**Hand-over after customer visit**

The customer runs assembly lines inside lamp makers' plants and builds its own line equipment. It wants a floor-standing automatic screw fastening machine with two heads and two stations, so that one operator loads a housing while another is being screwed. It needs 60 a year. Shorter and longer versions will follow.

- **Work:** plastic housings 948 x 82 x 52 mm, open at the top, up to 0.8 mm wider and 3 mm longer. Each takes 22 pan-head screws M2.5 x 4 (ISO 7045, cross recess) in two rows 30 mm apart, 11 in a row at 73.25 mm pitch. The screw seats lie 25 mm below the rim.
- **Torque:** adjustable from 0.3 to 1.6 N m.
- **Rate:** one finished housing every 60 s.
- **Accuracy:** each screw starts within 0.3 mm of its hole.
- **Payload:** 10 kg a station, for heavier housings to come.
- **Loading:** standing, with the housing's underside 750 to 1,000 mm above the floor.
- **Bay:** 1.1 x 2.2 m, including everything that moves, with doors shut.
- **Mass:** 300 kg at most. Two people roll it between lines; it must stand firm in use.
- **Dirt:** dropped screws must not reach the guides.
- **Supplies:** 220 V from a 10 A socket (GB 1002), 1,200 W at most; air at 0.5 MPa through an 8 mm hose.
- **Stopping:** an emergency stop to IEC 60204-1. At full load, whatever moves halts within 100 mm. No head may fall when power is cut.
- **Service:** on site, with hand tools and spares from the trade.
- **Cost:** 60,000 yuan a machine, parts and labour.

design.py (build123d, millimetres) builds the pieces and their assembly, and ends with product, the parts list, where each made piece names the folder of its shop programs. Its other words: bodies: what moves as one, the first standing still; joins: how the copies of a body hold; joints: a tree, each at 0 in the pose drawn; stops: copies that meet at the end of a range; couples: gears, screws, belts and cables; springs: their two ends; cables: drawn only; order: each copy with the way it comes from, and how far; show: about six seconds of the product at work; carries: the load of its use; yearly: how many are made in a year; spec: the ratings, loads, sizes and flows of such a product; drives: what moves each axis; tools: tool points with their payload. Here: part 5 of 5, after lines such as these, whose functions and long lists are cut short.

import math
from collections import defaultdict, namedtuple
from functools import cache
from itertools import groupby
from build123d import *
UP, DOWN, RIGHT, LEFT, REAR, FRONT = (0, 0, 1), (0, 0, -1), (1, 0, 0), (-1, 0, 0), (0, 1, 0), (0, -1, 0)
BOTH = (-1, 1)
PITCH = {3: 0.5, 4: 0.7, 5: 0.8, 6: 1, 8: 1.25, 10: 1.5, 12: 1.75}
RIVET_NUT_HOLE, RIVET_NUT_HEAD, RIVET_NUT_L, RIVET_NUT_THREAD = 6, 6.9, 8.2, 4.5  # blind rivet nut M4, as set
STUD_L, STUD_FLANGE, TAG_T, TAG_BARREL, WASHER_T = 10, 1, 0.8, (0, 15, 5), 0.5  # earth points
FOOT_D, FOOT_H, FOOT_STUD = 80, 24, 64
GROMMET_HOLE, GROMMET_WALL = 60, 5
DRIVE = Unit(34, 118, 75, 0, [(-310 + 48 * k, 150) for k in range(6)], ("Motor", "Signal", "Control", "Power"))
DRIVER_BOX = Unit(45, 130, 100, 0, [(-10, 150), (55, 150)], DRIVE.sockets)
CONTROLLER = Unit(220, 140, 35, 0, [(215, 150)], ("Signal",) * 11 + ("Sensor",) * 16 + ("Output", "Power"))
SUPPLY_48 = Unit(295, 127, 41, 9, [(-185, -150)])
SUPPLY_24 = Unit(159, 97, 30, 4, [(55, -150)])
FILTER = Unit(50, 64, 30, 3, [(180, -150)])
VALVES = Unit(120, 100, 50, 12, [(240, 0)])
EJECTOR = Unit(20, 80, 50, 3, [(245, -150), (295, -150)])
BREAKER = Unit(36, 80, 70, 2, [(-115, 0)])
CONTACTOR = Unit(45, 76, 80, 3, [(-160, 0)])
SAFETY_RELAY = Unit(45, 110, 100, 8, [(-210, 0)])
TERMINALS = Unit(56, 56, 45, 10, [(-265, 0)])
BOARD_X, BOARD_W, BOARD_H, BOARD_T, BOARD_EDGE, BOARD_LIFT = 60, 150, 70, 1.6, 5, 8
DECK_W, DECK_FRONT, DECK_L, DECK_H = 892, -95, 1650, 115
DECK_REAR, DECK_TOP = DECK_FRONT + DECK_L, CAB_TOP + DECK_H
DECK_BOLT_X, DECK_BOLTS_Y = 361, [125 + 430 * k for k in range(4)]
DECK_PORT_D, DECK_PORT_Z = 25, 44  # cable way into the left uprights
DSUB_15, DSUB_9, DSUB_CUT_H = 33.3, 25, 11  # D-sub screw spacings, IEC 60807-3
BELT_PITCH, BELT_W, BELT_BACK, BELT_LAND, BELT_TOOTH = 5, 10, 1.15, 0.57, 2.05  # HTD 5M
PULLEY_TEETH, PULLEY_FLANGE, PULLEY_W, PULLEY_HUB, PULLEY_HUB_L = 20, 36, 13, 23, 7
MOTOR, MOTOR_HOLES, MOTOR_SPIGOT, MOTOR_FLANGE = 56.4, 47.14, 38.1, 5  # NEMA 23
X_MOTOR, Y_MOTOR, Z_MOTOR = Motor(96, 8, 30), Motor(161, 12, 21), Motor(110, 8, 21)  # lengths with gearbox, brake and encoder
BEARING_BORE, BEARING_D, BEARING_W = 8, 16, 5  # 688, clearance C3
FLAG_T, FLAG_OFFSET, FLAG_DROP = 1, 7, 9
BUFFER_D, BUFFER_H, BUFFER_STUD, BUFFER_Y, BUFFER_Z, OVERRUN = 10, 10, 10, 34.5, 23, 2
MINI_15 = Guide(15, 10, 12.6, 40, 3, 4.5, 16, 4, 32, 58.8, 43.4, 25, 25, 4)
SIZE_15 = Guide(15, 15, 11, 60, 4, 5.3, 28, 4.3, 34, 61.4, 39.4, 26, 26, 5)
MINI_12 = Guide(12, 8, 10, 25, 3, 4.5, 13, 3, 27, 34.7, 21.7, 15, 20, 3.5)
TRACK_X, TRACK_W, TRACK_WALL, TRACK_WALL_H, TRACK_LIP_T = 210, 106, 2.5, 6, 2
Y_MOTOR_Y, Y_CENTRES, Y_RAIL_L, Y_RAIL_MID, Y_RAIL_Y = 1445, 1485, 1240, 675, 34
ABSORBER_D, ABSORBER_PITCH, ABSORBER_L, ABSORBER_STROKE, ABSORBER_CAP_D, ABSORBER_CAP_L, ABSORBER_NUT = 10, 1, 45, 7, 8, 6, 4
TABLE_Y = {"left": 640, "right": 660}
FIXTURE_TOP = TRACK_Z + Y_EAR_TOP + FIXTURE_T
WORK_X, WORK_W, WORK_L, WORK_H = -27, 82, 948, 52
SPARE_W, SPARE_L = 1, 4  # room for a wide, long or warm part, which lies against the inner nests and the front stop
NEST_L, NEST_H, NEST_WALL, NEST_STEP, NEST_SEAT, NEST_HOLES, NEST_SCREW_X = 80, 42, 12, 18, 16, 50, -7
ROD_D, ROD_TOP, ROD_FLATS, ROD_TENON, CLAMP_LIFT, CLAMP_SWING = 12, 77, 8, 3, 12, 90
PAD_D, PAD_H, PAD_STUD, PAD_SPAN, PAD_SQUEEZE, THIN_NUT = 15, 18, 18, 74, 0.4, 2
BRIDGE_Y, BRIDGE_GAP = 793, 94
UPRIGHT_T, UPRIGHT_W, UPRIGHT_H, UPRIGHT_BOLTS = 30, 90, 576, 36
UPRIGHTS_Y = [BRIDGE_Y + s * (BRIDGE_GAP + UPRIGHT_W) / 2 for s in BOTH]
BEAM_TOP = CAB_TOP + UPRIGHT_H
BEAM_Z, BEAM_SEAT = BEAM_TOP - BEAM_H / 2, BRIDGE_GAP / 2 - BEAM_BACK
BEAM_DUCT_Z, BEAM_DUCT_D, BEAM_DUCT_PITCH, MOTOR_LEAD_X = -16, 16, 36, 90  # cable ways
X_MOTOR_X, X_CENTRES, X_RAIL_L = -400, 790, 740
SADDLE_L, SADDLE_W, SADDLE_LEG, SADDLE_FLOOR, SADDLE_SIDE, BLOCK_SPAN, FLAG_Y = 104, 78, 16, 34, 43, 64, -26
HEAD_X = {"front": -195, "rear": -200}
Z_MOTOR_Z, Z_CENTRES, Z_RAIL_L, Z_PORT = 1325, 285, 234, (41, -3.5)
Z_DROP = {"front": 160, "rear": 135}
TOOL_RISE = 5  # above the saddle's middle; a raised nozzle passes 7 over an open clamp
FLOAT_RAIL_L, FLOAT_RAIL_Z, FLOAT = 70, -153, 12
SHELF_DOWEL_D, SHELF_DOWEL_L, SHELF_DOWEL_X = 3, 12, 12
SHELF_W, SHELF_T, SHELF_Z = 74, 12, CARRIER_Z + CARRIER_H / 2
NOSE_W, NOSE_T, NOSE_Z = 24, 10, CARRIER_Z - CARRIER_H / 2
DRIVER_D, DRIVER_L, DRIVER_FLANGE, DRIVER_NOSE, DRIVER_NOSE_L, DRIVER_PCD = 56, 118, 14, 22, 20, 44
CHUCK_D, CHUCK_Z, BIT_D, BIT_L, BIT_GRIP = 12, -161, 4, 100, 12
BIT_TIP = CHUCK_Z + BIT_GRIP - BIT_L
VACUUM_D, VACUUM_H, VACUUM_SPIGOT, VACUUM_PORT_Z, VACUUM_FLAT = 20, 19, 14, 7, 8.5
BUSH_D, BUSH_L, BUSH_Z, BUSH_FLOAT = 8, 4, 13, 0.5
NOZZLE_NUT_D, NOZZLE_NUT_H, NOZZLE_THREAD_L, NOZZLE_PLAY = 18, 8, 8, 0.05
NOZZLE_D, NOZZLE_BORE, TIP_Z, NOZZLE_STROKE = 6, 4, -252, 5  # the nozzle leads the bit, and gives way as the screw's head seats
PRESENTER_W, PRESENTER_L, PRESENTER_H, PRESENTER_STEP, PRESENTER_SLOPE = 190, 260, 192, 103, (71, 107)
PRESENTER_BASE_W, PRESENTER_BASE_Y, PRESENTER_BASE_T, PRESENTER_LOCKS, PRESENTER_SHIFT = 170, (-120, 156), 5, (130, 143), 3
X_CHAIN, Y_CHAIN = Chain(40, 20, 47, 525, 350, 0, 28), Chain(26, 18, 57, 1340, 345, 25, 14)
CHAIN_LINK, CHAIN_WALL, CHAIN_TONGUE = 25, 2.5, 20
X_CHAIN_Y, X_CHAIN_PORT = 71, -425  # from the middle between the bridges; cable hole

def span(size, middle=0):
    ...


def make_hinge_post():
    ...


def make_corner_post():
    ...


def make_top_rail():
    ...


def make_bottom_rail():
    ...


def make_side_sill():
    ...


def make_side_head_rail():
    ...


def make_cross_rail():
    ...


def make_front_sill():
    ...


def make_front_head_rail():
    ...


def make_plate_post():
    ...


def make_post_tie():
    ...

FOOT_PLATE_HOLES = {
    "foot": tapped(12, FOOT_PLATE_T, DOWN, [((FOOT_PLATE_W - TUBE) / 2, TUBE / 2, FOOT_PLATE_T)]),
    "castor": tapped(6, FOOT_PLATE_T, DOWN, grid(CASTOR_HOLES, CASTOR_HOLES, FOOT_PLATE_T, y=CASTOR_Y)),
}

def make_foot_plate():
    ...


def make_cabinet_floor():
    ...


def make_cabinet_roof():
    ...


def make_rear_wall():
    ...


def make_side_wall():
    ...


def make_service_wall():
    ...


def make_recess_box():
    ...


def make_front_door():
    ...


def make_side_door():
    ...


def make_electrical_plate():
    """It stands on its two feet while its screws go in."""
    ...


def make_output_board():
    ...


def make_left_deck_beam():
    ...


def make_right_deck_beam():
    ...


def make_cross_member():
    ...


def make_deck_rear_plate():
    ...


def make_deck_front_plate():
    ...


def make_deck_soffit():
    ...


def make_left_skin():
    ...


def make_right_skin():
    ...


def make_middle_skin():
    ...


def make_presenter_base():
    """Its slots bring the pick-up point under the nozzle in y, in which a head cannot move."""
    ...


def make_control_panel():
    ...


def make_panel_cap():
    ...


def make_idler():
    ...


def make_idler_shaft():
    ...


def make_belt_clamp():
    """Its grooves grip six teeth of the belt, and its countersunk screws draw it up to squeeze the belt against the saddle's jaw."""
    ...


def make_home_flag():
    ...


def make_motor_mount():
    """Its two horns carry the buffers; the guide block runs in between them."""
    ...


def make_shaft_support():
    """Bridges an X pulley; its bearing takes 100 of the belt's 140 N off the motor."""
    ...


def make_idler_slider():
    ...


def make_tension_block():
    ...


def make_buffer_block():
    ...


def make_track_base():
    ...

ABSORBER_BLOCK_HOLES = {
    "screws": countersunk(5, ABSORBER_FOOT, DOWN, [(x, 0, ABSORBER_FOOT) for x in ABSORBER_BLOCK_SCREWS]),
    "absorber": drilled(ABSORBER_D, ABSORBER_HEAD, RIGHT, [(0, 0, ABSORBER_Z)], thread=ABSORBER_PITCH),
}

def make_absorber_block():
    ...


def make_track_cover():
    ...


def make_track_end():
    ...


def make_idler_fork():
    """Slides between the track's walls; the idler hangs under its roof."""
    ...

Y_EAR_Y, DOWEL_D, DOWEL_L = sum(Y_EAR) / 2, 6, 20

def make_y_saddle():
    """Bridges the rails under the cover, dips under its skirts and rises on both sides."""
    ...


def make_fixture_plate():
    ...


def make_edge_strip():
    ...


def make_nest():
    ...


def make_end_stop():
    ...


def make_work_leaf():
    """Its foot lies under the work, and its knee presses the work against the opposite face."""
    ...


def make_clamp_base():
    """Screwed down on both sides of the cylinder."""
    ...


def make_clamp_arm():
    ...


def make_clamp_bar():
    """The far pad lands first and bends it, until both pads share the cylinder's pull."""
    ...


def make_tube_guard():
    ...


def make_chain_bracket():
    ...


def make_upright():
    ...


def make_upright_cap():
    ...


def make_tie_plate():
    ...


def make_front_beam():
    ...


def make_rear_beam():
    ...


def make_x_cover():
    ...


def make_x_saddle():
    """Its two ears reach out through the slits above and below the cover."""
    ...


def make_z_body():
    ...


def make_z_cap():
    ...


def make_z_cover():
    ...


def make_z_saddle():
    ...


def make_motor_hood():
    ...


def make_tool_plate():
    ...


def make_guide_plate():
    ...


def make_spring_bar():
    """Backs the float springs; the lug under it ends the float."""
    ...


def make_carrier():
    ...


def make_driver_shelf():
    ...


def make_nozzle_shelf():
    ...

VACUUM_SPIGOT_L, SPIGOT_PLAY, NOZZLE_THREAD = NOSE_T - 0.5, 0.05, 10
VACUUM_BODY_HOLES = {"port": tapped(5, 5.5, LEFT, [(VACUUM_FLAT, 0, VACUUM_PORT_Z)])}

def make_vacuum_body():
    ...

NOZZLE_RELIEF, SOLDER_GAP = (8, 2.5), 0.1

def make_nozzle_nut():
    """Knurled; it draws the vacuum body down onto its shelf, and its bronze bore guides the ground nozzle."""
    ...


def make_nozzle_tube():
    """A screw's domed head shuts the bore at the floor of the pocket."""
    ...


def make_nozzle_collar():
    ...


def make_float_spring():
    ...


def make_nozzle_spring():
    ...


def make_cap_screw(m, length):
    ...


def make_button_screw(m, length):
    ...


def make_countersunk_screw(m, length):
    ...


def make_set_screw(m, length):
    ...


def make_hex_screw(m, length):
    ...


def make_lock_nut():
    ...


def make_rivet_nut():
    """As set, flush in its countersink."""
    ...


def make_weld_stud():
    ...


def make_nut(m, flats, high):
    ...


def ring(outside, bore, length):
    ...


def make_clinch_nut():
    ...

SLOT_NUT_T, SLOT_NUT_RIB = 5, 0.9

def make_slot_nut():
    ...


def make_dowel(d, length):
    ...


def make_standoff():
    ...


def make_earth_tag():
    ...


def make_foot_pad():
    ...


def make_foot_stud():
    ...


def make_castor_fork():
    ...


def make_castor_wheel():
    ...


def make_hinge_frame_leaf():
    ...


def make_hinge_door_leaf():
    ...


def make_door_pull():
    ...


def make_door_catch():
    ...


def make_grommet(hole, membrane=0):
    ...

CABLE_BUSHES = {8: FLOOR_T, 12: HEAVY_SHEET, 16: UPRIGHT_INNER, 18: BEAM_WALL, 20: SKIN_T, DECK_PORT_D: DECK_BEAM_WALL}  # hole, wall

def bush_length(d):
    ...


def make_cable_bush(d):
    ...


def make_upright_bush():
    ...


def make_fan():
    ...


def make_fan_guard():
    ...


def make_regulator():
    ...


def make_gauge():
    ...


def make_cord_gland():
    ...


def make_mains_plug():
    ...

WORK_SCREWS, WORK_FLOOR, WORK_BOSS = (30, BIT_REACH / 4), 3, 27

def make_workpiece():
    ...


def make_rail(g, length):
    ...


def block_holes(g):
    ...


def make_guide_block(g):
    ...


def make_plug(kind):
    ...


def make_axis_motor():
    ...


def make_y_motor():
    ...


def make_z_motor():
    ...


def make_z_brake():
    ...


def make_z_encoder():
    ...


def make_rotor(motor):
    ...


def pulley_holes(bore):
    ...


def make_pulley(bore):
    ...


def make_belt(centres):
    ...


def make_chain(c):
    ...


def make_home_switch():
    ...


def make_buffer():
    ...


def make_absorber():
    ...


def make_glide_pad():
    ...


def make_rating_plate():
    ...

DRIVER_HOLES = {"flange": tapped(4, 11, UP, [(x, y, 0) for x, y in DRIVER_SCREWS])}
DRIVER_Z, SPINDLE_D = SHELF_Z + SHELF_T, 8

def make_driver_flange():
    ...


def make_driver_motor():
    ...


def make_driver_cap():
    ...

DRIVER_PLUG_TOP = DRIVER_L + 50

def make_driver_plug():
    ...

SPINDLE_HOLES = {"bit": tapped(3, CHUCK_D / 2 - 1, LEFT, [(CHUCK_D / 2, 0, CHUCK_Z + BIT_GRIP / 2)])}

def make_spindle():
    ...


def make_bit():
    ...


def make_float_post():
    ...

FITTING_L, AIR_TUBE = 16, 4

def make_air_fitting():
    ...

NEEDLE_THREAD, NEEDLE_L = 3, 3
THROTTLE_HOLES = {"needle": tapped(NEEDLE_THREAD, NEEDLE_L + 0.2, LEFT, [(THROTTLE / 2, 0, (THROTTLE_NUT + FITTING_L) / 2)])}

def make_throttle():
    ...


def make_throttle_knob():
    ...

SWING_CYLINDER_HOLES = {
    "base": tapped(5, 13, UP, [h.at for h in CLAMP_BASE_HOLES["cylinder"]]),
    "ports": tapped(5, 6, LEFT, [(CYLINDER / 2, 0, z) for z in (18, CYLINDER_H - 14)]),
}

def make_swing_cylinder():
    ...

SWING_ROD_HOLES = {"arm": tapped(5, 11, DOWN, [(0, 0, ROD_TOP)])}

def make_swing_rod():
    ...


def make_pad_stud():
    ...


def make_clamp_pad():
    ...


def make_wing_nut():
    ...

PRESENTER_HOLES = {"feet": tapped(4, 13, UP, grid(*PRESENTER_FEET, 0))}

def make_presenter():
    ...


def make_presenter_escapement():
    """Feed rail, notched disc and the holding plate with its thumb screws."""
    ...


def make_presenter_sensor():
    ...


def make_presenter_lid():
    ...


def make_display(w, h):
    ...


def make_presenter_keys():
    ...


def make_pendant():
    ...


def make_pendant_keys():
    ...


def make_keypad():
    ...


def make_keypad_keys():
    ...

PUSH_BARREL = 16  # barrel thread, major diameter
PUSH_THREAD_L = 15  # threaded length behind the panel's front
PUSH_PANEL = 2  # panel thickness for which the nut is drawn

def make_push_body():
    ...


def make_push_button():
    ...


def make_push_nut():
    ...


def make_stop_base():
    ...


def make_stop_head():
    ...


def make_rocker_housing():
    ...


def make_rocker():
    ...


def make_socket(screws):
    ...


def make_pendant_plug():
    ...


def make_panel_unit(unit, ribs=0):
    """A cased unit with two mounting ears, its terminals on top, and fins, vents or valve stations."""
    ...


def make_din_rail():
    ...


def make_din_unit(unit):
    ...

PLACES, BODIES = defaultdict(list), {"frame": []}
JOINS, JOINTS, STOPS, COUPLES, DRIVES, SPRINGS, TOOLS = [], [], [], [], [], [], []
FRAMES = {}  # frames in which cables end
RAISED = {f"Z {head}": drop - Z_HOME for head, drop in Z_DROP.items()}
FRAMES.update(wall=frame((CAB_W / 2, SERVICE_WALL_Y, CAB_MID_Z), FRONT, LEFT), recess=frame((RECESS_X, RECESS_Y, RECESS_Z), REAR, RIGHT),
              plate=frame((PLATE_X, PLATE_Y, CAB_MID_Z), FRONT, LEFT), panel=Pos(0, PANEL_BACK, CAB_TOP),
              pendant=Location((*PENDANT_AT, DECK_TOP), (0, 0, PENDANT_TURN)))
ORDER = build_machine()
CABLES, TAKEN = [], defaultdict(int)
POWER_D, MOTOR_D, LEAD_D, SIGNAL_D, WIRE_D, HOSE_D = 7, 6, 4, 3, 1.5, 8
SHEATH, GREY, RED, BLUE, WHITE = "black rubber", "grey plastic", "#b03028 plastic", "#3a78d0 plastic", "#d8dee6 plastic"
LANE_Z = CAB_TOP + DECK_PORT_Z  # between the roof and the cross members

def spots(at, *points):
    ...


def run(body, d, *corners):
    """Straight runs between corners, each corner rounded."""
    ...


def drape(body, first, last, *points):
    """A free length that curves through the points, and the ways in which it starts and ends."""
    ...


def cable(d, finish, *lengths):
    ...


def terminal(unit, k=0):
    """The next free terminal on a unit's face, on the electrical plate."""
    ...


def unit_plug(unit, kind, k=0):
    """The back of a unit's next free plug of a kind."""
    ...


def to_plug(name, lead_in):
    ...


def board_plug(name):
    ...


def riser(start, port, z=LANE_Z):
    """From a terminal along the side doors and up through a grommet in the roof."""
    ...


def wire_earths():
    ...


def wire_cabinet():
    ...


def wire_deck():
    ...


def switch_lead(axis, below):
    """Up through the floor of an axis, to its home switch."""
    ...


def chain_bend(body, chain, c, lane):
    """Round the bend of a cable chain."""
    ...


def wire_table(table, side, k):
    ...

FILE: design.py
def wire_bridge(head, facing, k):
    axis, body, chain, tool = f"X {head}", f"{head} head", FRAMES[f"{head} chain"], FRAMES[f"{head} tool"]
    upright_y, duct_y, shaft_x = UPRIGHTS_Y[k], BRIDGE_Y + facing * (BEAM_SEAT + BEAM_DUCT_Z), -DECK_W / 2 - UPRIGHT_T + 10

    def to_beam(start, hole, duct):
        """Through the deck beam and up the left upright; hole and duct are the places within those two ways."""
        y, z = upright_y + hole[0], LANE_Z + hole[1]
        return [*riser(start, "bridge", z), (-DECK_BOLT_X, y, z), (shaft_x, y, z), (shaft_x, duct_y + duct[0], BEAM_Z + duct[1])]

    def to_head(d, start, hole, duct, lane):
        """On through the top of the beam and the chain: the way round the bend, and a point of the upper run."""
        z, x, c = BEAM_DUCT_PITCH + duct[1], X_CHAIN_PORT - duct[1], X_CHAIN
        return (run("frame", d, *to_beam(start, hole, (duct[0], z)), (x, duct_y + duct[0], BEAM_Z + z), (x, duct_y + duct[0], BEAM_TOP + 38),
                    *spots(chain, (-d / 2, lane, c.h / 2), (CHAIN_LINK, lane, c.h / 2))) + chain_bend(body, chain, c, lane),
                spots(chain, (c.lower - c.upper / 2, lane, c.h / 2 + 2 * c.radius - 2))[0])

    # the X motor's lead passes under it in the duct, and comes out to its plug in the gap between the beams
    x, low, (corner, end) = X_MOTOR_X + MOTOR_LEAD_X, -BEAM_DUCT_PITCH - 2, to_plug(f"{axis} motor", 18)
    cable(MOTOR_D, SHEATH, run("frame", MOTOR_D, *to_beam(unit_plug(DRIVE, "Motor", 2 + k), (0, 0), (0, low)), (x, duct_y, BEAM_Z + low), (x, corner.Y, BEAM_Z + low), corner, end))
    lead = switch_lead(axis, -BEAM_DUCT_Z)
    under = FLAG_Y - FLAG_OFFSET
    cable(SIGNAL_D, GREY, run("frame", SIGNAL_D, *to_beam(unit_plug(CONTROLLER, "Sensor"), (0, 7), (0, under)), (lead[0].X, duct_y, BEAM_Z + under), *lead))

    x0 = HEAD_X[head]
    for d, start, hole, duct, lane, plug in ((MOTOR_D, unit_plug(DRIVE, "Motor", 4 + k), (-facing * 7, 0), (-facing * 3.6, -1.5), -facing * 8, f"Z {head} motor"),
                                             (SIGNAL_D, board_plug(f"{head} brake"), (-facing * 5, -6), (-facing * 4.2, 4), -facing * 13, f"{head} brake")):
        (lower, upper), (corner, end), x = to_head(d, start, hole, duct, lane), to_plug(plug, 22), x0 - 7 * d
        cable(d, SHEATH, lower, run(body, d, upper, (x, upper.Y, upper.Z), (x, corner.Y, corner.Z), corner, end))
    lower, upper = to_head(SIGNAL_D, unit_plug(CONTROLLER, "Sensor"), (facing * 5, -6), (facing * 4.2, 4), facing * 12)
    x = x0 - MOTOR / 2
    cable(SIGNAL_D, SHEATH, lower, run(body, SIGNAL_D, upper, (x, upper.Y, upper.Z), (x, upper.Y, BEAM_TOP + 32), *switch_lead(f"Z {head}", 30)))

    # the driver's lead and the vacuum line arch from the chain round the Z unit, tied together
    def arch(upper, off):
        top = spots(tool, (0, 0, DRIVER_Z + DRIVER_PLUG_TOP))[0]
        points = [(x0 + x, BRIDGE_Y + facing * y, BEAM_TOP + z + off) for x, y, z in ((-95, 105, 62), (-160, 190, 6), (-180, 250, -24))]
        return ([(body, upper, LEFT)] + drape(body, LEFT, (0.5, facing, 0), (x0 - 10, upper.Y, upper.Z), *points)
                + [(f"{head} float", top + Vector(-48, -facing * (3 + off), 62 - off), Vector(1, facing * 0.1, 0.1).normalized())])

    lower, upper = to_head(MOTOR_D, unit_plug(DRIVER_BOX, "Motor", k), (facing * 7.5, 0), (facing * 3.6, -1.5), facing * 5)
    cable(MOTOR_D, SHEATH, lower, arch(upper, 0), [(f"{head} float", *spots(tool, (0, 0, DRIVER_Z + DRIVER_PLUG_TOP)), DOWN)])
    lower, upper = to_head(AIR_TUBE, terminal(EJECTOR, k), (0, -7), (0, 3.5), -facing * 2)
    port_z, beside = NOSE_Z + VACUUM_PORT_Z, SHELF_W / 2 + 6
    cable(AIR_TUBE, SHEATH, lower, arch(upper, 4), run(f"{head} float", AIR_TUBE, *spots(tool, (0, 14, DRIVER_Z + DRIVER_PLUG_TOP), (0, 32, DRIVER_Z + DRIVER_L + 6), (20, 26, DRIVER_Z + 80),
                                                                                     (beside, 0, DRIVER_Z + 20), (beside, 0, port_z), (VACUUM_FLAT + FITTING_L, 0, port_z))))


wire_cabinet()
wire_deck()
wire_earths()
for k, (table, head, side) in enumerate(zip(TABLE_Y, HEAD_X, BOTH)):
    wire_table(table, side, k)
    wire_bridge(head, side, k)


# ---------------------------------------------------------------- pieces

def made(material, finish, *names):
    return {name: {"folder": name.lower().replace(" ", "_"), "material": material, "finish": finish} for name in names}


def bought(name, material, finish, grams, *threads, **more):
    return {"bought": name, "material": material, "finish": finish, "grams": grams, **({"threads": list(threads)} if threads else {}), **more}


def thread(male, d, z, pitch=None):
    return {"male": male, "d": d, "pitch": pitch or PITCH[d], "from": [0, 0, z[0]], "to": [0, 0, z[1]]}


def threads_of(table):
    return [{"male": False, "d": h.d, "pitch": h.thread, "from": list(h.at), "to": list(Vector(h.at) + Vector(h.way) * h.depth)} for holes in table.values() for h in holes]


def screw_entry(piece):
    kind, _, size = piece.split()
    return {"bought": {"Cap": "ISO4762", "Button": "ISO7380", "Countersunk": "ISO10642", "Set": "ISO4026", "Hex": "ISO4017"}[kind] + " " + size, "finish": "zinc steel"}


PAINT, BLACK, GREEN = "#d9dad6 paint", "black plastic", "#3c9a50 plastic"
FOOT = "levelling foot M12 x 50, base 80, 500 kg"
CASTOR = "heavy-duty swivel castor with brake, 50 x 20 PU, plate 60 x 60, 80 kg"
DOOR_HINGE = "zinc surface hinge 50 x 50, 180 degrees"
AIR_UNIT = "filter regulator with gauge, 0.05 to 0.85 MPa, 8 mm push-in ports"
GLAND = "cable gland M16 x 1.5 with locknut, cable 5 to 10 mm"
AXIS_MOTOR = "closed-loop stepper motor NEMA 23, 96 long with its 1000-line encoder, D shaft 8 x 30, 1.9 N m, 3 A"
GEAR_MOTOR = "closed-loop stepper motor NEMA 23, 1.9 N m, 3 A, with encoder and planetary gearbox 3:1, 161 long, D shaft 12 for 300 N radial"
LIFT_MOTOR = "closed-loop stepper motor NEMA 23, 110 long with encoder and brake, D shaft 8, 1.2 N m, 2.8 A; power-off brake 1.5 N m, 24 V 4 W"
SCREWDRIVER = "brushless servo screwdriver 48 V 100 W, 0.3 to 1.6 N m, 1000 rpm"
ABSORBER = "hydraulic shock absorber M10 x 1 with cap and nut, stroke 7, 5.9 J"
SWING_CLAMP = "pneumatic swing clamp cylinder, bore 20, 90 degrees, stroke 19"
FLOW_VALVE = "push-in flow control valve M5, 4 mm tube, throttling both ways, with swivelling body"
PRESSURE_PAD = "clamp spindle M4 with polyurethane pad 15 x 18"
PRESENTER = "rotary-disc screw presenter for M2.5, 24 V 12 W"
PENDANT = "teach pendant with lead and D-sub 15 plug"
KEYPAD = "panel keypad with program display, 24 V 2 W"
PANEL_BUTTON = "panel push button 16 mm, momentary, raised, 3 A"
STOP_BUTTON = "emergency stop button 16 mm, 30 mm head, twist release, 2 NC, with yellow disc"
ROCKER = "lit rocker switch 31 x 25, 2-pole, 16 A, 230 V"


def guide_entries(kind, g, length, size, per_metre, block_grams):
    name = f"profile rail and carriage {size}, {length} long"
    return {f"{kind} rail": bought(name, "bearing steel", "ground steel", round(per_metre * length)),
            f"{kind} block": bought(name, "bearing steel", "ground steel", block_grams, *threads_of(block_holes(g)))}


def belt_entry(centres):
    length = 2 * centres + PULLEY_TEETH * BELT_PITCH
    return bought(f"timing belt HTD 5M, {BELT_W} wide, steel cords, {length} long", "rubber", "black rubber", round(0.04 * length), flexible=True)


PIECES = {
    **made("mild steel S235", PAINT, "Hinge post", "Corner post", "Top rail", "Bottom rail", "Side sill", "Cross rail", "Front sill", "Plate post", "Foot plate",
           "Side head rail", "Front head rail", "Post tie"),
    **made("steel DC01", PAINT, "Cabinet floor", "Cabinet roof", "Rear wall", "Side wall", "Service wall", "Recess box", "Front door", "Side door"),
    **made("FR4", "green plastic", "Output board"),
    **made("aluminium 6063-T6", "aluminium", "Left deck beam", "Right deck beam", "Control panel", "Track base", "Track cover", "Upright",
           "Front beam", "Rear beam", "X cover", "Z body", "Z cover", "Edge strip"),
    **made("aluminium 5052-H32", "aluminium", "Deck rear plate", "Deck front plate", "Left skin", "Right skin", "Middle skin", "Upright cap", "Motor hood",
           "Deck soffit", "Electrical plate", "Presenter base"),
    **made("aluminium 6061-T6", "aluminium", "Cross member", "Idler", "Belt clamp", "Motor mount", "Idler slider", "Tension block", "Buffer block", "Track end", "Idler fork",
           "Y saddle", "X saddle", "Z saddle", "Z cap", "Clamp base", "Tool plate", "Guide plate", "Spring bar", "Carrier", "Driver shelf", "Nozzle shelf", "Vacuum body",
           "Shaft support", "Absorber block"),
    **made("aluminium 6061-T6", "#565c66 anodised aluminium", "Fixture plate"),
    **made("aluminium 6061-T6", "black anodised aluminium", "Clamp arm"),
    **made("acetal (POM)", BLACK, "Nest", "End stop"),
    **made("stainless steel 304", "stainless steel", "Panel cap", "Home flag", "Chain bracket", "Tube guard", "Tie plate",
           "Nozzle tube", "Nozzle collar", "Nozzle spring", "Float spring"),
    **made("stainless steel 420", "stainless steel", "Clamp bar"),
    **made("stainless steel 303", "stainless steel", "Idler shaft"),
    **made("phosphor bronze", "nickel", "Nozzle nut"),
    **made("spring steel", "blackened steel", "Work leaf"),
    **{piece: screw_entry(piece) for piece in PLACES if " screw M" in piece},
    "Nut M4": {"bought": "ISO4032 M4"},
    "Thin nut M4": {"bought": "ISO4035 M4"},
    "Lock nut M4": {"bought": "ISO10511 M4"},
    "Nut M8": {"bought": "ISO4032 M8"},
    "Foot nut": {"bought": "ISO4035 M12"},
    "Wing nut": {"bought": "DIN315 M4"},
    "Clinch nut": {"bought": "CLINCH M4"},
    "Dowel": {"bought": f"ISO2338 {DOWEL_D}x{DOWEL_L}"},
    "Shelf dowel": {"bought": f"ISO2338 {SHELF_DOWEL_D}x{SHELF_DOWEL_L}"},
    "Bearing inner ring": {"bought": "BEARING 688"},
    "Bearing outer ring": {"bought": "BEARING 688"},
    "Rivet nut": bought("blind rivet nut M4, reduced head, sheet 0.5-3, steel", "zinc steel", "zinc steel", 1.1, thread(False, 4, (RIVET_NUT_THREAD - RIVET_NUT_L, -RIVET_NUT_L)), set=True),
    "Weld stud": bought("earthing weld stud M4 x 10 with a 12 mm flange, steel 4.8, copper plated", "mild steel S235", "copper", 1.8, thread(True, 4, (2, STUD_L))),
    "Slot nut": bought("T-slot nut for profile, slot 6, M6, steel", "mild steel", "zinc steel", 6, thread(False, 6, (SLOT_NUT_RIB, -SLOT_NUT_T))),
    "Standoff": bought("hexagon standoff M3 x 8, male and female", "brass", "brass", 2, thread(True, 3, (0, -5)), thread(False, 3, (BOARD_LIFT, BOARD_LIFT - 6))),
    "Earth tag": bought("ring terminal M4, 2.5 mm2", "copper", "tin", 1),
    "Toothed washer": bought("serrated lock washer DIN 6798 A for M4", "spring steel", "zinc steel", 0.15),
    "Power plug": bought("keyed screw-terminal plug, 2 poles at 5.08, 2.5 mm2, 15 A", "PA6", GREEN, 3.5),
    "Motor plug": bought("keyed crimp plug with latch, 10 poles at 4.2 in two rows, 9 A", "PA6", BLACK, 5),
    "Signal plug": bought("keyed screw-terminal plug, 6 poles at 3.5, 8 A", "PA6", GREEN, 4),
    "Output plug": bought("keyed crimp plug, 14 poles at 2.54 in two rows, 3 A", "PA6", BLACK, 2),
    "Sensor plug": bought("keyed screw-terminal plug, 4 poles at 3.5, 8 A", "PA6", GREEN, 3),
    "Control plug": bought("keyed screw-terminal plug, 2 poles at 3.5, 8 A", "PA6", RED, 1.5),
    "Switch plug": bought("keyed crimp plug, 3 poles at 1.5, 1 A", "PA6", "white plastic", 0.2),
    **{f"Cable bush {d}": bought(f"snap-in nylon cable bush for a hole of {d} mm", "PA6", BLACK, round(d * (bush_length(d) + 2) / 400, 1)) for d in CABLE_BUSHES},
    "Upright bush": bought(f"ribbed rubber sleeve grommet for a hole of {DECK_PORT_D} mm", "rubber", "black rubber", 0.6),
    "Float post": bought("shoulder screw 6 x 40, M5, ISO 7379", "alloy steel", "blackened steel", 12, thread(True, 5, (0, -9.5))),
    "Foot pad": bought(FOOT, "PA6", BLACK, 80),
    "Foot stud": bought(FOOT, "zinc steel", "zinc steel", 105, thread(True, 12, (FOOT_H + 14, FOOT_H + FOOT_STUD))),
    "Castor fork": bought(CASTOR, "zinc steel", "zinc steel", 200),
    "Castor wheel": bought(CASTOR, "PA6", "#c3c078 plastic", 45),
    "Hinge frame leaf": bought(DOOR_HINGE, "zinc", "black paint", 48),
    "Hinge door leaf": bought(DOOR_HINGE, "zinc", "black paint", 42),
    "Door pull": bought("snap-in flush pull 45 x 112", "ABS", "#9aa1a8 plastic", 14),
    "Door catch": bought("magnetic door catch 20 N", "ABS", "white plastic", 15),
    "Grommet": bought("rubber grommet, open, for a 60 mm hole, 1.5 mm panel", "rubber", "black rubber", 8),
    "Fan": bought("axial fan 80 x 80 x 25, 24 V 2 W", "PBT", BLACK, 85),
    "Fan guard": bought("wire fan guard 80", "steel", "chrome", 18),
    "Regulator": bought(AIR_UNIT, "zinc", "dark grey paint", 260),
    "Gauge": bought(AIR_UNIT, "steel", "#dfe6ee paint", 50),
    "Cord gland": bought(GLAND, "PA6", BLACK, 7, thread(True, 16, (0, -8), 1.5)),
    "Gland nut": bought(GLAND, "PA6", BLACK, 1, thread(False, 16, (0, 5), 1.5)),
    "Mains plug": bought("three-pin mains plug 250 V 10 A, moulded on its cord", "PVC", "white plastic", 40),
    **guide_entries("Y", MINI_15, Y_RAIL_L, "miniature 15, long", 1.06, 92),
    **guide_entries("X", SIZE_15, X_RAIL_L, "15, standard", 1.45, 180),
    **guide_entries("Z", SIZE_15, Z_RAIL_L, "15, standard", 1.45, 180),
    **guide_entries("Float", MINI_12, FLOAT_RAIL_L, "miniature 12, standard", 0.65, 34),
    "Axis motor": bought(AXIS_MOTOR, "steel", "black paint", 960),
    "Axis rotor": bought(AXIS_MOTOR, "steel", "ground steel", 240),
    "Y motor": bought(GEAR_MOTOR, "steel", "black paint", 1750),
    "Y rotor": bought(GEAR_MOTOR, "steel", "ground steel", 260),
    "Z motor": bought(LIFT_MOTOR, "steel", "black paint", 500),
    "Z rotor": bought(LIFT_MOTOR, "steel", "ground steel", 220),
    "Z brake": bought(LIFT_MOTOR, "steel", "black paint", 400),
    "Z encoder": bought(LIFT_MOTOR, "aluminium", "#e4e4e6 paint", 50),
    **{piece: bought(f"timing pulley HTD 5M, 20 teeth, 10 mm belt, bore {bore}", "aluminium 6061", "aluminium", 25, *threads_of(pulley_holes(bore)))
       for piece, bore in (("Pulley", X_MOTOR.shaft), ("Y pulley", Y_MOTOR.shaft))},
    "X belt": belt_entry(X_CENTRES),
    "Y belt": belt_entry(Y_CENTRES),
    "Z belt": belt_entry(Z_CENTRES),
    "X chain": bought("cable drag chain 15 x 35, R47, with end brackets", "PA6", "#26262c plastic", 380),
    "Y chain": bought("cable drag chain 13 x 21, R57, with end brackets", "PA6", "#26262c plastic", 480),
    "Home switch": bought("slotted optical switch 5 mm, 24 V NPN", "PBT", BLACK, 4),
    "Buffer": bought("polyurethane stop buffer 90 Shore A, 10 x 10 on one stud M4 x 10, 1.3 J", "polyurethane rubber", "black rubber", 2.3, thread(True, 4, (0, -BUFFER_STUD))),
    "Shock absorber": bought(ABSORBER, "steel", "nickel", 25, thread(True, ABSORBER_D, (0, -ABSORBER_L), ABSORBER_PITCH)),
    "Absorber nut": bought(ABSORBER, "steel", "zinc steel", 2, thread(False, ABSORBER_D, (0, ABSORBER_NUT), ABSORBER_PITCH)),
    "Glide pad": bought("self-adhesive nylon glide pad 40 x 20 x 0.8", "PA6", "white plastic", 0.7),
    "Rating plate": bought("self-adhesive aluminium rating plate 94 x 56", "aluminium", "#2a2a30 paint", 7),
    "Driver flange": bought(SCREWDRIVER, "aluminium", "black paint", 130, *threads_of(DRIVER_HOLES)),
    "Driver motor": bought(SCREWDRIVER, "aluminium", "#d8c370 paint", 560),
    "Driver cap": bought(SCREWDRIVER, "aluminium", "#e6e6ec paint", 70),
    "Driver plug": bought(SCREWDRIVER, "PVC", BLACK, 15),
    "Spindle": bought(SCREWDRIVER, "steel", "ground steel", 22, *threads_of(SPINDLE_HOLES)),
    "Bit": bought("cross-recess driver bit PH1, 4 mm round shank, 3 mm blade, 100 long", "tool steel", "ground steel", 6.5),
    "Bit bush": bought("sintered bronze bush 4 x 8 x 4", "sintered bronze", "bronze", 1),
    "Air fitting": bought("push-in fitting M5, 4 mm tube, with sealing ring", "brass", "nickel", 4, thread(True, 5, (0, -4))),
    "Throttle": bought(FLOW_VALVE, "brass", BLACK, 7, thread(True, 5, (0, -4)), *threads_of(THROTTLE_HOLES)),
    "Throttle knob": bought(FLOW_VALVE, "brass", BLUE, 2, thread(True, NEEDLE_THREAD, (0, -NEEDLE_L))),
    "Swing cylinder": bought(SWING_CLAMP, "aluminium", "black paint", 180, *threads_of(SWING_CYLINDER_HOLES)),
    "Swing rod": bought(SWING_CLAMP, "steel", "chrome", 60, *threads_of(SWING_ROD_HOLES)),

    "Pad stud": bought(PRESSURE_PAD, "steel", "zinc steel", 2, thread(True, 4, (PAD_H, PAD_H + PAD_STUD))),
    "Clamp pad": bought(PRESSURE_PAD, "polyurethane rubber", "#a8dc6c plastic", 4),
    "Workpiece": bought(f"lamp housing {WORK_L} x {WORK_W} x {WORK_H}, the customer's part", "ABS", "#202024 plastic", 650, prop=True),
    "Presenter": bought(PRESENTER, "steel", "#ecece6 paint", 3700, *threads_of(PRESENTER_HOLES)),
    "Presenter escapement": bought(PRESENTER, "steel", "blackened steel", 80),
    "Presenter sensor": bought(PRESENTER, "ABS", BLACK, 10),
    "Presenter lid": bought(PRESENTER, "PC", "#c4c8d0 plastic", 110),
    "Presenter keys": bought(PRESENTER, "PET", "#d4dcf4 plastic", 1.5),
    "Presenter display": bought(PRESENTER, "PC", "#343a48 plastic", 1),
    "Pendant": bought(PENDANT, "ABS", BLACK, 480),
    "Pendant keys": bought(PENDANT, "PET", "#b9cdee plastic", 10),
    "Pendant display": bought(PENDANT, "PC", "#3c4048 plastic", 6),
    "Pendant plug": bought(PENDANT, "PVC", BLACK, 25),
    "Keypad": bought(KEYPAD, "ABS", "#30364c plastic", 90),
    "Keypad keys": bought(KEYPAD, "PET", "#d4dcf4 plastic", 4),
    "Counter display": bought(KEYPAD, "PC", "#59607c plastic", 1),
    "Button body": bought(PANEL_BUTTON, "stainless steel 304", "stainless steel", 13.7, thread(True, PUSH_BARREL, (0, -PUSH_THREAD_L), 1)),
    "Push button": bought(PANEL_BUTTON, "stainless steel 304", "stainless steel", 2.3),
    "Button nut": bought(PANEL_BUTTON, "nickel brass", "nickel", 2.4, thread(False, PUSH_BARREL, (-PUSH_PANEL, -PUSH_PANEL - 3), 1)),
    "Stop base": bought(STOP_BUTTON, "PA6", "#f0e020 plastic", 12, thread(True, 16, (0, -15), 1)),
    "Stop nut": bought(STOP_BUTTON, "PA6", "grey plastic", 1.5, thread(False, 16, (0, 4), 1)),
    "Stop head": bought(STOP_BUTTON, "PA6", "#d8303a plastic", 6),
    "Rocker housing": bought(ROCKER, "PA6", BLACK, 11),
    "Rocker": bought(ROCKER, "PC", "#a02020 plastic", 4),
    "Pendant socket": bought("D-sub 15 panel socket", "steel", "nickel", 9),
    "Serial socket": bought("D-sub 9 panel socket", "steel", "blackened steel", 7),
    "Stepper drive": bought("closed-loop stepper drive 20 to 80 V, 5 A peak a phase, with enable input", "aluminium", "black paint", 280),
    "Driver controller": bought("servo screwdriver controller 48 V, 8 A peak, with enable input", "aluminium", "dark grey paint", 650),
    "Motion controller": bought("six-axis motion controller 24 V 10 W, 32 inputs, 16 outputs", "steel", "dark grey paint", 800),
    "Motor supply": bought("switch-mode power supply with mounting ears and terminal cover, 230 V to 48 V, 1000 W", "aluminium", "aluminium", 1950),
    "Logic supply": bought("switch-mode power supply with mounting ears and terminal cover, 230 V to 24 V, 150 W", "aluminium", "aluminium", 480),
    "Mains filter": bought("mains filter 250 V 10 A", "steel", "nickel", 200),
    "Valve bank": bought("manifold of four 5/3 exhaust-centre and two 3/2 solenoid valves 24 V 2.5 W, push-in ports, silencers", "aluminium", "aluminium", 950),
    "Ejector": bought("vacuum ejector with filter and 24 V vacuum switch, -85 kPa", "PBT", "grey plastic", 90),
    "DIN rail": bought("top-hat rail 35 x 7.5, 240 long", "steel", "zinc steel", 85),
    "Breaker": bought("miniature circuit breaker 2-pole C10, 230 V", "PA6", "white plastic", 220),
    "Contactor": bought("contactor 3-pole 9 A, coil 24 V 3 W", "PA6", "grey plastic", 350),
    "Safety relay": bought("two-channel safety relay 24 V 3 W, manual reset, instant and 0.5 s off-delayed contacts", "PA6", "yellow plastic", 320),
    "Terminal row": bought("row of ten rail terminals 2.5 mm2, 24 A", "PA6", "grey plastic", 100),
}
PIECES["Vacuum body"]["threads"] = [thread(False, NOZZLE_THREAD, (-VACUUM_SPIGOT_L, NOZZLE_THREAD_L + 2 - VACUUM_SPIGOT_L)), *threads_of(VACUUM_BODY_HOLES)]
PIECES["Foot plate"]["threads"] = threads_of(FOOT_PLATE_HOLES)
PIECES["Absorber block"]["threads"] = threads_of({"absorber": ABSORBER_BLOCK_HOLES["absorber"]})
PIECES["Work leaf"]["flexible"] = True
PIECES["Nozzle nut"]["threads"] = [thread(True, NOZZLE_THREAD, (NOZZLE_RELIEF[1], NOZZLE_THREAD_L))]


def heads_to(x):
    return {f"X {head}": x - at for head, at in HEAD_X.items()}


def bits_to(z, turns, pressed=0, sunk=0):
    """Joint values that land both nozzles at a height, with the bits turning, the floats pressed in and the nozzles sunk."""
    return {joint: value for head, drop in Z_DROP.items()
            for joint, value in ((f"Z {head}", z - pressed - sunk - (Z_MOTOR_Z - drop + TOOL_RISE + TIP_Z)), (f"{head} float", pressed), (f"{head} nozzle", sunk),
                                 (f"{head} spindle", 360 * turns))}


PICK_Z, DRIVE_Z = DECK_TOP + PRESENTER_BASE_T + PRESENTER_STEP + 0.3, FIXTURE_TOP + NEST_SEAT + WORK_BOSS
SEATED = BIT_TIP - TIP_Z - 0.7  # the bit ends 0.7 above the underside of the screw's head
SCREWS_X, SCREWS_Y = span(WORK_SCREWS[0], -TRACK_X - WORK_X), span(2 * WORK_SCREWS[1], BRIDGE_Y - TABLE_Y["left"] + SPARE_L / 2)
LIFTED = RAISED | {f"{head} {part}": 0 for head in HEAD_X for part in ("float", "nozzle")}
SHOW = [
    {"move": LIFTED, "seconds": 0.3},
    {"move": heads_to(0) | {"Y right": -150, "Y left": SCREWS_Y[0]}, "seconds": 0.7},
    {"move": bits_to(PICK_Z, 1), "seconds": 0.35},
    {"move": LIFTED, "seconds": 0.35},
    {"move": heads_to(SCREWS_X[0]) | {"right rear clamp": CLAMP_SWING}, "seconds": 0.5},
    {"move": bits_to(DRIVE_Z, 6, FLOAT / 2, SEATED), "seconds": 0.85},
    {"move": LIFTED, "seconds": 0.35},
    {"move": heads_to(0) | {"Y left": SCREWS_Y[1]}, "seconds": 0.5},
    {"move": bits_to(PICK_Z, 7), "seconds": 0.35},
    {"move": LIFTED, "seconds": 0.35},
    {"move": heads_to(SCREWS_X[1]), "seconds": 0.5},
    {"move": bits_to(DRIVE_Z, 12, FLOAT / 2, SEATED), "seconds": 0.85},
    {"move": LIFTED, "seconds": 0.35},
    {"move": heads_to(0) | {"Y left": -150, "Y right": 210}, "seconds": 0.8},
]


def vacuum_way(head):
    """From the nozzle's mouth, along the bit, to the fitting."""
    mouth_at, port_at = spots(FRAMES[f"{head} tool"], (0, 0, TIP_Z + 1), (VACUUM_FLAT + FITTING_L - 2, 0, NOSE_Z + VACUUM_PORT_Z))
    return {"of": "air", "bar": 0.85, "in": list(mouth_at), "out": list(port_at)}  # 0.85 bar below the room's pressure, not above


def placed(piece, shape):
    return [at * shape for at in PLACES[piece]]


if __name__ == "__main__":
    assembly = Compound(children=[
        *placed("Hinge post", make_hinge_post()),  # Hinge post
        *placed("Front sill", make_front_sill()),  # Front sill
        *placed("Side sill", make_side_sill()),  # Side sill
        *placed("Bottom rail", make_bottom_rail()),  # Bottom rail
        *placed("Corner post", make_corner_post()),  # Corner post
        *placed("Cross rail", make_cross_rail()),  # Cross rail
        *placed("Top rail", make_top_rail()),  # Top rail
        *placed("Side head rail", make_side_head_rail()),  # Side head rail
        *placed("Front head rail", make_front_head_rail()),  # Front head rail
        *placed("Foot plate", make_foot_plate()),  # Foot plate
        *placed("Plate post", make_plate_post()),  # Plate post
        *placed("Post tie", make_post_tie()),  # Post tie
        *placed("Cabinet floor", make_cabinet_floor()),  # Cabinet floor
        *placed("Weld stud", make_weld_stud()),  # Weld stud
        *placed("Side wall", make_side_wall()),  # Side wall
        *placed("Recess box", make_recess_box()),  # Recess box
        *placed("Clinch nut", make_clinch_nut()),  # Clinch nut
        *placed("Service wall", make_service_wall()),  # Service wall
        *placed("Rear wall", make_rear_wall()),  # Rear wall
        *placed("Cabinet roof", make_cabinet_roof()),  # Cabinet roof
        *placed("Rivet nut", make_rivet_nut()),  # Rivet nut
        *placed("Earth tag", make_earth_tag()),  # Earth tag
        *placed("Toothed washer", ring(8, 4.3, WASHER_T)),  # Toothed washer
        *placed("Nut M4", make_nut(4, 7, 3.2)),  # Nut M4
        *placed("Foot stud", make_foot_stud()),  # Foot stud
        *placed("Foot pad", make_foot_pad()),  # Foot pad
        *placed("Foot nut", make_nut(12, 18, 6)),  # Foot nut
        *placed("Castor fork", make_castor_fork()),  # Castor fork
        *placed("Castor wheel", make_castor_wheel()),  # Castor wheel
        *placed("Grommet", make_grommet(GROMMET_HOLE)),  # Grommet
        *placed("Fan guard", make_fan_guard()),  # Fan guard
        *placed("Fan", make_fan()),  # Fan
        *placed("Lock nut M4", make_lock_nut()),  # Lock nut M4
        *placed("Cable bush 12", make_cable_bush(12)),  # Cable bush 12
        *placed("Regulator", make_regulator()),  # Regulator
        *placed("Gauge", make_gauge()),  # Gauge
        *placed("Cord gland", make_cord_gland()),  # Cord gland
        *placed("Gland nut", make_nut(16, 20, 5)),  # Gland nut
        *placed("Left deck beam", make_left_deck_beam()),  # Left deck beam
        *placed("Cable bush 25", make_cable_bush(25)),  # Cable bush 25
        *placed("Nut M8", make_nut(8, 13, 6.8)),  # Nut M8
        *placed("Slot nut", make_slot_nut()),  # Slot nut
        *placed("Right deck beam", make_right_deck_beam()),  # Right deck beam
        *placed("Deck rear plate", make_deck_rear_plate()),  # Deck rear plate
        *placed("Deck front plate", make_deck_front_plate()),  # Deck front plate
        *placed("Control panel", make_control_panel()),  # Control panel
        *placed("Keypad", make_keypad()),  # Keypad
        *placed("Keypad keys", make_keypad_keys()),  # Keypad keys
        *placed("Counter display", make_display(32, 15)),  # Counter display
        *placed("Button body", make_push_body()),  # Button body
        *placed("Push button", make_push_button()),  # Push button
        *placed("Stop base", make_stop_base()),  # Stop base
        *placed("Stop head", make_stop_head()),  # Stop head
        *placed("Button nut", make_push_nut()),  # Button nut
        *placed("Stop nut", ring(20, 16, 4)),  # Stop nut
        *placed("Rocker housing", make_rocker_housing()),  # Rocker housing
        *placed("Rocker", make_rocker()),  # Rocker
        *placed("Pendant socket", make_socket(DSUB_15)),  # Pendant socket
        *placed("Serial socket", make_socket(DSUB_9)),  # Serial socket
        *placed("Panel cap", make_panel_cap()),  # Panel cap
        *placed("Deck soffit", make_deck_soffit()),  # Deck soffit
        *placed("Cross member", make_cross_member()),  # Cross member
        *placed("Left skin", make_left_skin()),  # Left skin
        *placed("Cable bush 20", make_cable_bush(20)),  # Cable bush 20
        *placed("Right skin", make_right_skin()),  # Right skin
        *placed("Middle skin", make_middle_skin()),  # Middle skin
        *placed("Presenter", make_presenter()),  # Presenter
        *placed("Presenter escapement", make_presenter_escapement()),  # Presenter escapement
        *placed("Presenter sensor", make_presenter_sensor()),  # Presenter sensor
        *placed("Presenter lid", make_presenter_lid()),  # Presenter lid
        *placed("Presenter base", make_presenter_base()),  # Presenter base
        *placed("Presenter keys", make_presenter_keys()),  # Presenter keys
        *placed("Presenter display", make_display(32, 15)),  # Presenter display
        *placed("Electrical plate", make_electrical_plate()),  # Electrical plate
        *placed("Stepper drive", make_panel_unit(DRIVE, 5)),  # Stepper drive
        *placed("Power plug", make_plug("Power")),  # Power plug
        *placed("Motor plug", make_plug("Motor")),  # Motor plug
        *placed("Signal plug", make_plug("Signal")),  # Signal plug
        *placed("Output plug", make_plug("Output")),  # Output plug
        *placed("Sensor plug", make_plug("Sensor")),  # Sensor plug
        *placed("Control plug", make_plug("Control")),  # Control plug
        *placed("Switch plug", make_plug("Switch")),  # Switch plug
        *placed("Driver controller", make_panel_unit(DRIVER_BOX, 6)),  # Driver controller
        *placed("Motion controller", make_panel_unit(CONTROLLER)),  # Motion controller
        *placed("Motor supply", make_panel_unit(SUPPLY_48, 20)),  # Motor supply
        *placed("Logic supply", make_panel_unit(SUPPLY_24, 15)),  # Logic supply
        *placed("Mains filter", make_panel_unit(FILTER)),  # Mains filter
        *placed("Valve bank", make_panel_unit(VALVES, 6)),  # Valve bank
        *placed("Ejector", make_panel_unit(EJECTOR)),  # Ejector
        *placed("DIN rail", make_din_rail()),  # DIN rail
        *placed("Breaker", make_din_unit(BREAKER)),  # Breaker
        *placed("Contactor", make_din_unit(CONTACTOR)),  # Contactor
        *placed("Safety relay", make_din_unit(SAFETY_RELAY)),  # Safety relay
        *placed("Terminal row", make_din_unit(TERMINALS)),  # Terminal row
        *placed("Standoff", make_standoff()),  # Standoff
        *placed("Output board", make_output_board()),  # Output board
        *placed("Track base", make_track_base()),  # Track base
        *placed("Cable bush 8", make_cable_bush(8)),  # Cable bush 8
        *placed("Y rail", make_rail(MINI_15, Y_RAIL_L)),  # Y rail
        *placed("Y block", make_guide_block(MINI_15)),  # Y block
        *placed("Axis motor", make_axis_motor()),  # Axis motor
        *placed("Axis rotor", make_rotor(X_MOTOR)),  # Axis rotor
        *placed("Shaft support", make_shaft_support()),  # Shaft support
        *placed("Y motor", make_y_motor()),  # Y motor
        *placed("Y rotor", make_rotor(Y_MOTOR)),  # Y rotor
        *placed("Pulley", make_pulley(X_MOTOR.shaft)),  # Pulley
        *placed("Y pulley", make_pulley(Y_MOTOR.shaft)),  # Y pulley
        *placed("Home switch", make_home_switch()),  # Home switch
        *placed("Buffer block", make_buffer_block()),  # Buffer block
        *placed("Buffer", make_buffer()),  # Buffer
        *placed("Absorber block", make_absorber_block()),  # Absorber block
        *placed("Shock absorber", make_absorber()),  # Shock absorber
        *placed("Absorber nut", make_nut(ABSORBER_D, 13, ABSORBER_NUT)),  # Absorber nut
        *placed("Idler fork", make_idler_fork()),  # Idler fork
        *placed("Idler", make_idler()),  # Idler
        *placed("Bearing outer ring", ring(BEARING_D, 10.7, BEARING_W)),  # Bearing outer ring
        *placed("Bearing inner ring", ring(10.6, BEARING_BORE, BEARING_W)),  # Bearing inner ring
        *placed("Idler shaft", make_idler_shaft()),  # Idler shaft
        *placed("Y belt", make_belt(Y_CENTRES)),  # Y belt
        *placed("Track end", make_track_end()),  # Track end
        *placed("Y saddle", make_y_saddle()),  # Y saddle
        *placed("Glide pad", make_glide_pad()),  # Glide pad
        *placed("Belt clamp", make_belt_clamp()),  # Belt clamp
        *placed("Home flag", make_home_flag()),  # Home flag
        *placed("Track cover", make_track_cover()),  # Track cover
        *placed("Dowel", make_dowel(DOWEL_D, DOWEL_L)),  # Dowel
        *placed("Fixture plate", make_fixture_plate()),  # Fixture plate
        *placed("Edge strip", make_edge_strip()),  # Edge strip
        *placed("Nest", make_nest()),  # Nest
        *placed("End stop", make_end_stop()),  # End stop
        *placed("Work leaf", make_work_leaf()),  # Work leaf
        *placed("Workpiece", make_workpiece()),  # Workpiece
        *placed("Clamp base", make_clamp_base()),  # Clamp base
        *placed("Swing cylinder", make_swing_cylinder()),  # Swing cylinder
        *placed("Swing rod", make_swing_rod()),  # Swing rod
        *placed("Air fitting", make_air_fitting()),  # Air fitting
        *placed("Throttle", make_throttle()),  # Throttle
        *placed("Throttle knob", make_throttle_knob()),  # Throttle knob
        *placed("Clamp arm", make_clamp_arm()),  # Clamp arm
        *placed("Clamp bar", make_clamp_bar()),  # Clamp bar
        *placed("Pad stud", make_pad_stud()),  # Pad stud
        *placed("Clamp pad", make_clamp_pad()),  # Clamp pad
        *placed("Thin nut M4", make_nut(4, 7, THIN_NUT)),  # Thin nut M4
        *placed("Wing nut", make_wing_nut()),  # Wing nut
        *placed("Tube guard", make_tube_guard()),  # Tube guard
        *placed("Chain bracket", make_chain_bracket()),  # Chain bracket
        *placed("Y chain", make_chain(Y_CHAIN)),  # Y chain
        *placed("Front beam", make_front_beam()),  # Front beam
        *placed("Cable bush 18", make_cable_bush(18)),  # Cable bush 18
        *placed("X rail", make_rail(SIZE_15, X_RAIL_L)),  # X rail
        *placed("X block", make_guide_block(SIZE_15)),  # X block
        *placed("Motor mount", make_motor_mount()),  # Motor mount
        *placed("Idler slider", make_idler_slider()),  # Idler slider
        *placed("X saddle", make_x_saddle()),  # X saddle
        *placed("X belt", make_belt(X_CENTRES)),  # X belt
        *placed("Tension block", make_tension_block()),  # Tension block
        *placed("Upright", make_upright()),  # Upright
        *placed("Cable bush 16", make_cable_bush(16)),  # Cable bush 16
        *placed("Upright bush", make_upright_bush()),  # Upright bush
        *placed("Upright cap", make_upright_cap()),  # Upright cap
        *placed("X cover", make_x_cover()),  # X cover
        *placed("Rating plate", make_rating_plate()),  # Rating plate
        *placed("Rear beam", make_rear_beam()),  # Rear beam
        *placed("Tie plate", make_tie_plate()),  # Tie plate
        *placed("Z body", make_z_body()),  # Z body
        *placed("Z rail", make_rail(SIZE_15, Z_RAIL_L)),  # Z rail
        *placed("Z block", make_guide_block(SIZE_15)),  # Z block
        *placed("Z motor", make_z_motor()),  # Z motor
        *placed("Z rotor", make_rotor(Z_MOTOR)),  # Z rotor
        *placed("Z brake", make_z_brake()),  # Z brake
        *placed("Z encoder", make_z_encoder()),  # Z encoder
        *placed("Z saddle", make_z_saddle()),  # Z saddle
        *placed("Z belt", make_belt(Z_CENTRES)),  # Z belt
        *placed("Z cap", make_z_cap()),  # Z cap
        *placed("Z cover", make_z_cover()),  # Z cover
        *placed("X chain", make_chain(X_CHAIN)),  # X chain
        *placed("Motor hood", make_motor_hood()),  # Motor hood
        *placed("Tool plate", make_tool_plate()),  # Tool plate
        *placed("Guide plate", make_guide_plate()),  # Guide plate
        *placed("Float rail", make_rail(MINI_12, FLOAT_RAIL_L)),  # Float rail
        *placed("Float block", make_guide_block(MINI_12)),  # Float block
        *placed("Spring bar", make_spring_bar()),  # Spring bar
        *placed("Carrier", make_carrier()),  # Carrier
        *placed("Shelf dowel", make_dowel(SHELF_DOWEL_D, SHELF_DOWEL_L)),  # Shelf dowel
        *placed("Driver shelf", make_driver_shelf()),  # Driver shelf
        *placed("Driver flange", make_driver_flange()),  # Driver flange
        *placed("Driver motor", make_driver_motor()),  # Driver motor
        *placed("Driver cap", make_driver_cap()),  # Driver cap
        *placed("Driver plug", make_driver_plug()),  # Driver plug
        *placed("Spindle", make_spindle()),  # Spindle
        *placed("Bit", make_bit()),  # Bit
        *placed("Nozzle shelf", make_nozzle_shelf()),  # Nozzle shelf
        *placed("Vacuum body", make_vacuum_body()),  # Vacuum body
        *placed("Bit bush", ring(BUSH_D, BIT_D + 0.04, BUSH_L)),  # Bit bush
        *placed("Nozzle tube", make_nozzle_tube()),  # Nozzle tube
        *placed("Nozzle collar", make_nozzle_collar()),  # Nozzle collar
        *placed("Nozzle nut", make_nozzle_nut()),  # Nozzle nut
        *placed("Nozzle spring", make_nozzle_spring()),  # Nozzle spring
        *placed("Float spring", make_float_spring()),  # Float spring
        *placed("Float post", make_float_post()),  # Float post
        *placed("Door catch", make_door_catch()),  # Door catch
        *placed("Front door", make_front_door()),  # Front door
        *placed("Door pull", make_door_pull()),  # Door pull
        *placed("Hinge frame leaf", make_hinge_frame_leaf()),  # Hinge frame leaf
        *placed("Hinge door leaf", make_hinge_door_leaf()),  # Hinge door leaf
        *placed("Side door", make_side_door()),  # Side door
        *placed("Pendant", make_pendant()),  # Pendant
        *placed("Pendant keys", make_pendant_keys()),  # Pendant keys
        *placed("Pendant display", make_display(96, 64)),  # Pendant display
        *placed("Pendant plug", make_pendant_plug()),  # Pendant plug
        *placed("Mains plug", make_mains_plug()),  # Mains plug
        *placed("Button screw M3x6", make_button_screw(3, 6)),  # Button screw M3x6
        *placed("Button screw M3x8", make_button_screw(3, 8)),  # Button screw M3x8
        *placed("Button screw M3x12", make_button_screw(3, 12)),  # Button screw M3x12
        *placed("Button screw M4x6", make_button_screw(4, 6)),  # Button screw M4x6
        *placed("Button screw M4x8", make_button_screw(4, 8)),  # Button screw M4x8
        *placed("Button screw M4x10", make_button_screw(4, 10)),  # Button screw M4x10
        *placed("Button screw M4x12", make_button_screw(4, 12)),  # Button screw M4x12
        *placed("Button screw M4x16", make_button_screw(4, 16)),  # Button screw M4x16
        *placed("Button screw M4x30", make_button_screw(4, 30)),  # Button screw M4x30
        *placed("Button screw M4x35", make_button_screw(4, 35)),  # Button screw M4x35
        *placed("Button screw M5x10", make_button_screw(5, 10)),  # Button screw M5x10
        *placed("Button screw M5x18", make_button_screw(5, 18)),  # Button screw M5x18
        *placed("Button screw M5x25", make_button_screw(5, 25)),  # Button screw M5x25
        *placed("Cap screw M3x6", make_cap_screw(3, 6)),  # Cap screw M3x6
        *placed("Cap screw M3x8", make_cap_screw(3, 8)),  # Cap screw M3x8
        *placed("Cap screw M3x12", make_cap_screw(3, 12)),  # Cap screw M3x12
        *placed("Cap screw M4x10", make_cap_screw(4, 10)),  # Cap screw M4x10
        *placed("Cap screw M4x12", make_cap_screw(4, 12)),  # Cap screw M4x12
        *placed("Cap screw M4x16", make_cap_screw(4, 16)),  # Cap screw M4x16
        *placed("Cap screw M4x20", make_cap_screw(4, 20)),  # Cap screw M4x20
        *placed("Cap screw M4x25", make_cap_screw(4, 25)),  # Cap screw M4x25
        *placed("Cap screw M4x35", make_cap_screw(4, 35)),  # Cap screw M4x35
        *placed("Cap screw M5x12", make_cap_screw(5, 12)),  # Cap screw M5x12
        *placed("Cap screw M5x16", make_cap_screw(5, 16)),  # Cap screw M5x16
        *placed("Cap screw M5x20", make_cap_screw(5, 20)),  # Cap screw M5x20
        *placed("Cap screw M6x10", make_cap_screw(6, 10)),  # Cap screw M6x10
        *placed("Cap screw M6x14", make_cap_screw(6, 14)),  # Cap screw M6x14
        *placed("Cap screw M8x20", make_cap_screw(8, 20)),  # Cap screw M8x20
        *placed("Countersunk screw M3x10", make_countersunk_screw(3, 10)),  # Countersunk screw M3x10
        *placed("Countersunk screw M4x10", make_countersunk_screw(4, 10)),  # Countersunk screw M4x10
        *placed("Countersunk screw M4x16", make_countersunk_screw(4, 16)),  # Countersunk screw M4x16
        *placed("Countersunk screw M5x16", make_countersunk_screw(5, 16)),  # Countersunk screw M5x16
        *placed("Countersunk screw M6x50", make_countersunk_screw(6, 50)),  # Countersunk screw M6x50
        *placed("Hex screw M5x30", make_hex_screw(5, 30)),  # Hex screw M5x30
        *placed("Set screw M3x4", make_set_screw(3, 4)),  # Set screw M3x4
        *placed("Set screw M4x6", make_set_screw(4, 6)),  # Set screw M4x6
    ])

product = {
    "name": "Two-head, two-station automatic screw fastening machine",
    "yearly": 60,
    "pieces": PIECES,
    "bodies": BODIES,
    # On the axes, tables, clamps and heads, each screw without a lock nut goes in with medium threadlocker, which isn't listed
    "joins": JOINS,
    "joints": JOINTS,
    # The axes' ranges are the controller's. 2 mm beyond each end stand two shock absorbers on Y (11.8 J, for a loaded table's 7.2 J and its drive's 1 J),
    # and two buffers on X and Z (2.6 J, for a head's 2.2 J); the blocks stay on their rails meanwhile, no guard surrounds the axes.
    "stops": STOPS,
    "couples": COUPLES,
    "springs": SPRINGS,
    "drives": DRIVES,
    "tools": TOOLS,
    # 220 V AC, 10 A: cord, terminal row, breaker, rocker, filter; from there to the logic supply, and through the contactor to the motor supply.
    # Earth, 2.5 mm2: from the terminal row to the plate with its units, the cabinet, each deck beam and the panel; from the cabinet to each door.
    # 48 V, 21 A, motor supply: six stepper drives (1 and 2 Y, 3 and 4 X, 5 and 6 Z) and two driver controllers, each by a red and a black lead of 1.5 mm2.
    # At most it feeds both drivers at their peak (16 A), five standing axes (2 A) and a running table (2.5 A); all six axes running take 13 A.
    # 24 V, 6.5 A, logic supply: motion controller, safety relay and fan; output board through the safety relay; keypad, pendant and presenters through the controller.
    # Each axis motor and its encoder: one 6 mm cable from its drive. Each screwdriver: one 6 mm cable from its controller. Those of the heads run in the X chains.
    # Z brakes: output board, 3 mm cables in the X chains. Ten valve coils (two for each clamp, one for each ejector): output board, one 6 mm cable.
    # Six home switches, two vacuum switches and the presenters' ready signals: controller inputs, a cable each. Five buttons: controller inputs, two wires each.
    # Stop button (two channels, four wires) and reset button: safety relay, stop category 1 (IEC 60204-1). Its instant contact has the controller brake
    # every axis, a loaded table in 0.17 s and 70 mm, with the clamps still shut. After 0.5 s it opens the enable line of the eight drives, the contactor
    # and the board's 24 V: the Z brakes close, and each clamp's valve centres and vents both sides, so that the clamp stays where it is and can be moved by hand.
    # Air, 0.5 MPa: the shop's 8 mm hose into the regulator's free port, valve bank, two tubes to each clamp, one to each ejector and on to its nozzle.
    # The cables are laced into looms, and tied at the grommets and at both ends of each chain; the ties aren't drawn
    # Each lead is drawn through its bushes before its terminal plug is screwed on, or its crimped contacts are clicked into their plug.
    "cables": CABLES,
    "order": ORDER,
    "show": SHOW,
    "carries": [{"on": [f"Fixture plate-{k}"], "newtons": 100} for k in (1, 2)],
    "spec": {
        "grams": 230000,
        "volts": 220,
        "watts": 1200,  # the rated input; the two supplies draw about 1190 W at the most
        "flows": [vacuum_way(head) for head in HEAD_X],
    },
}
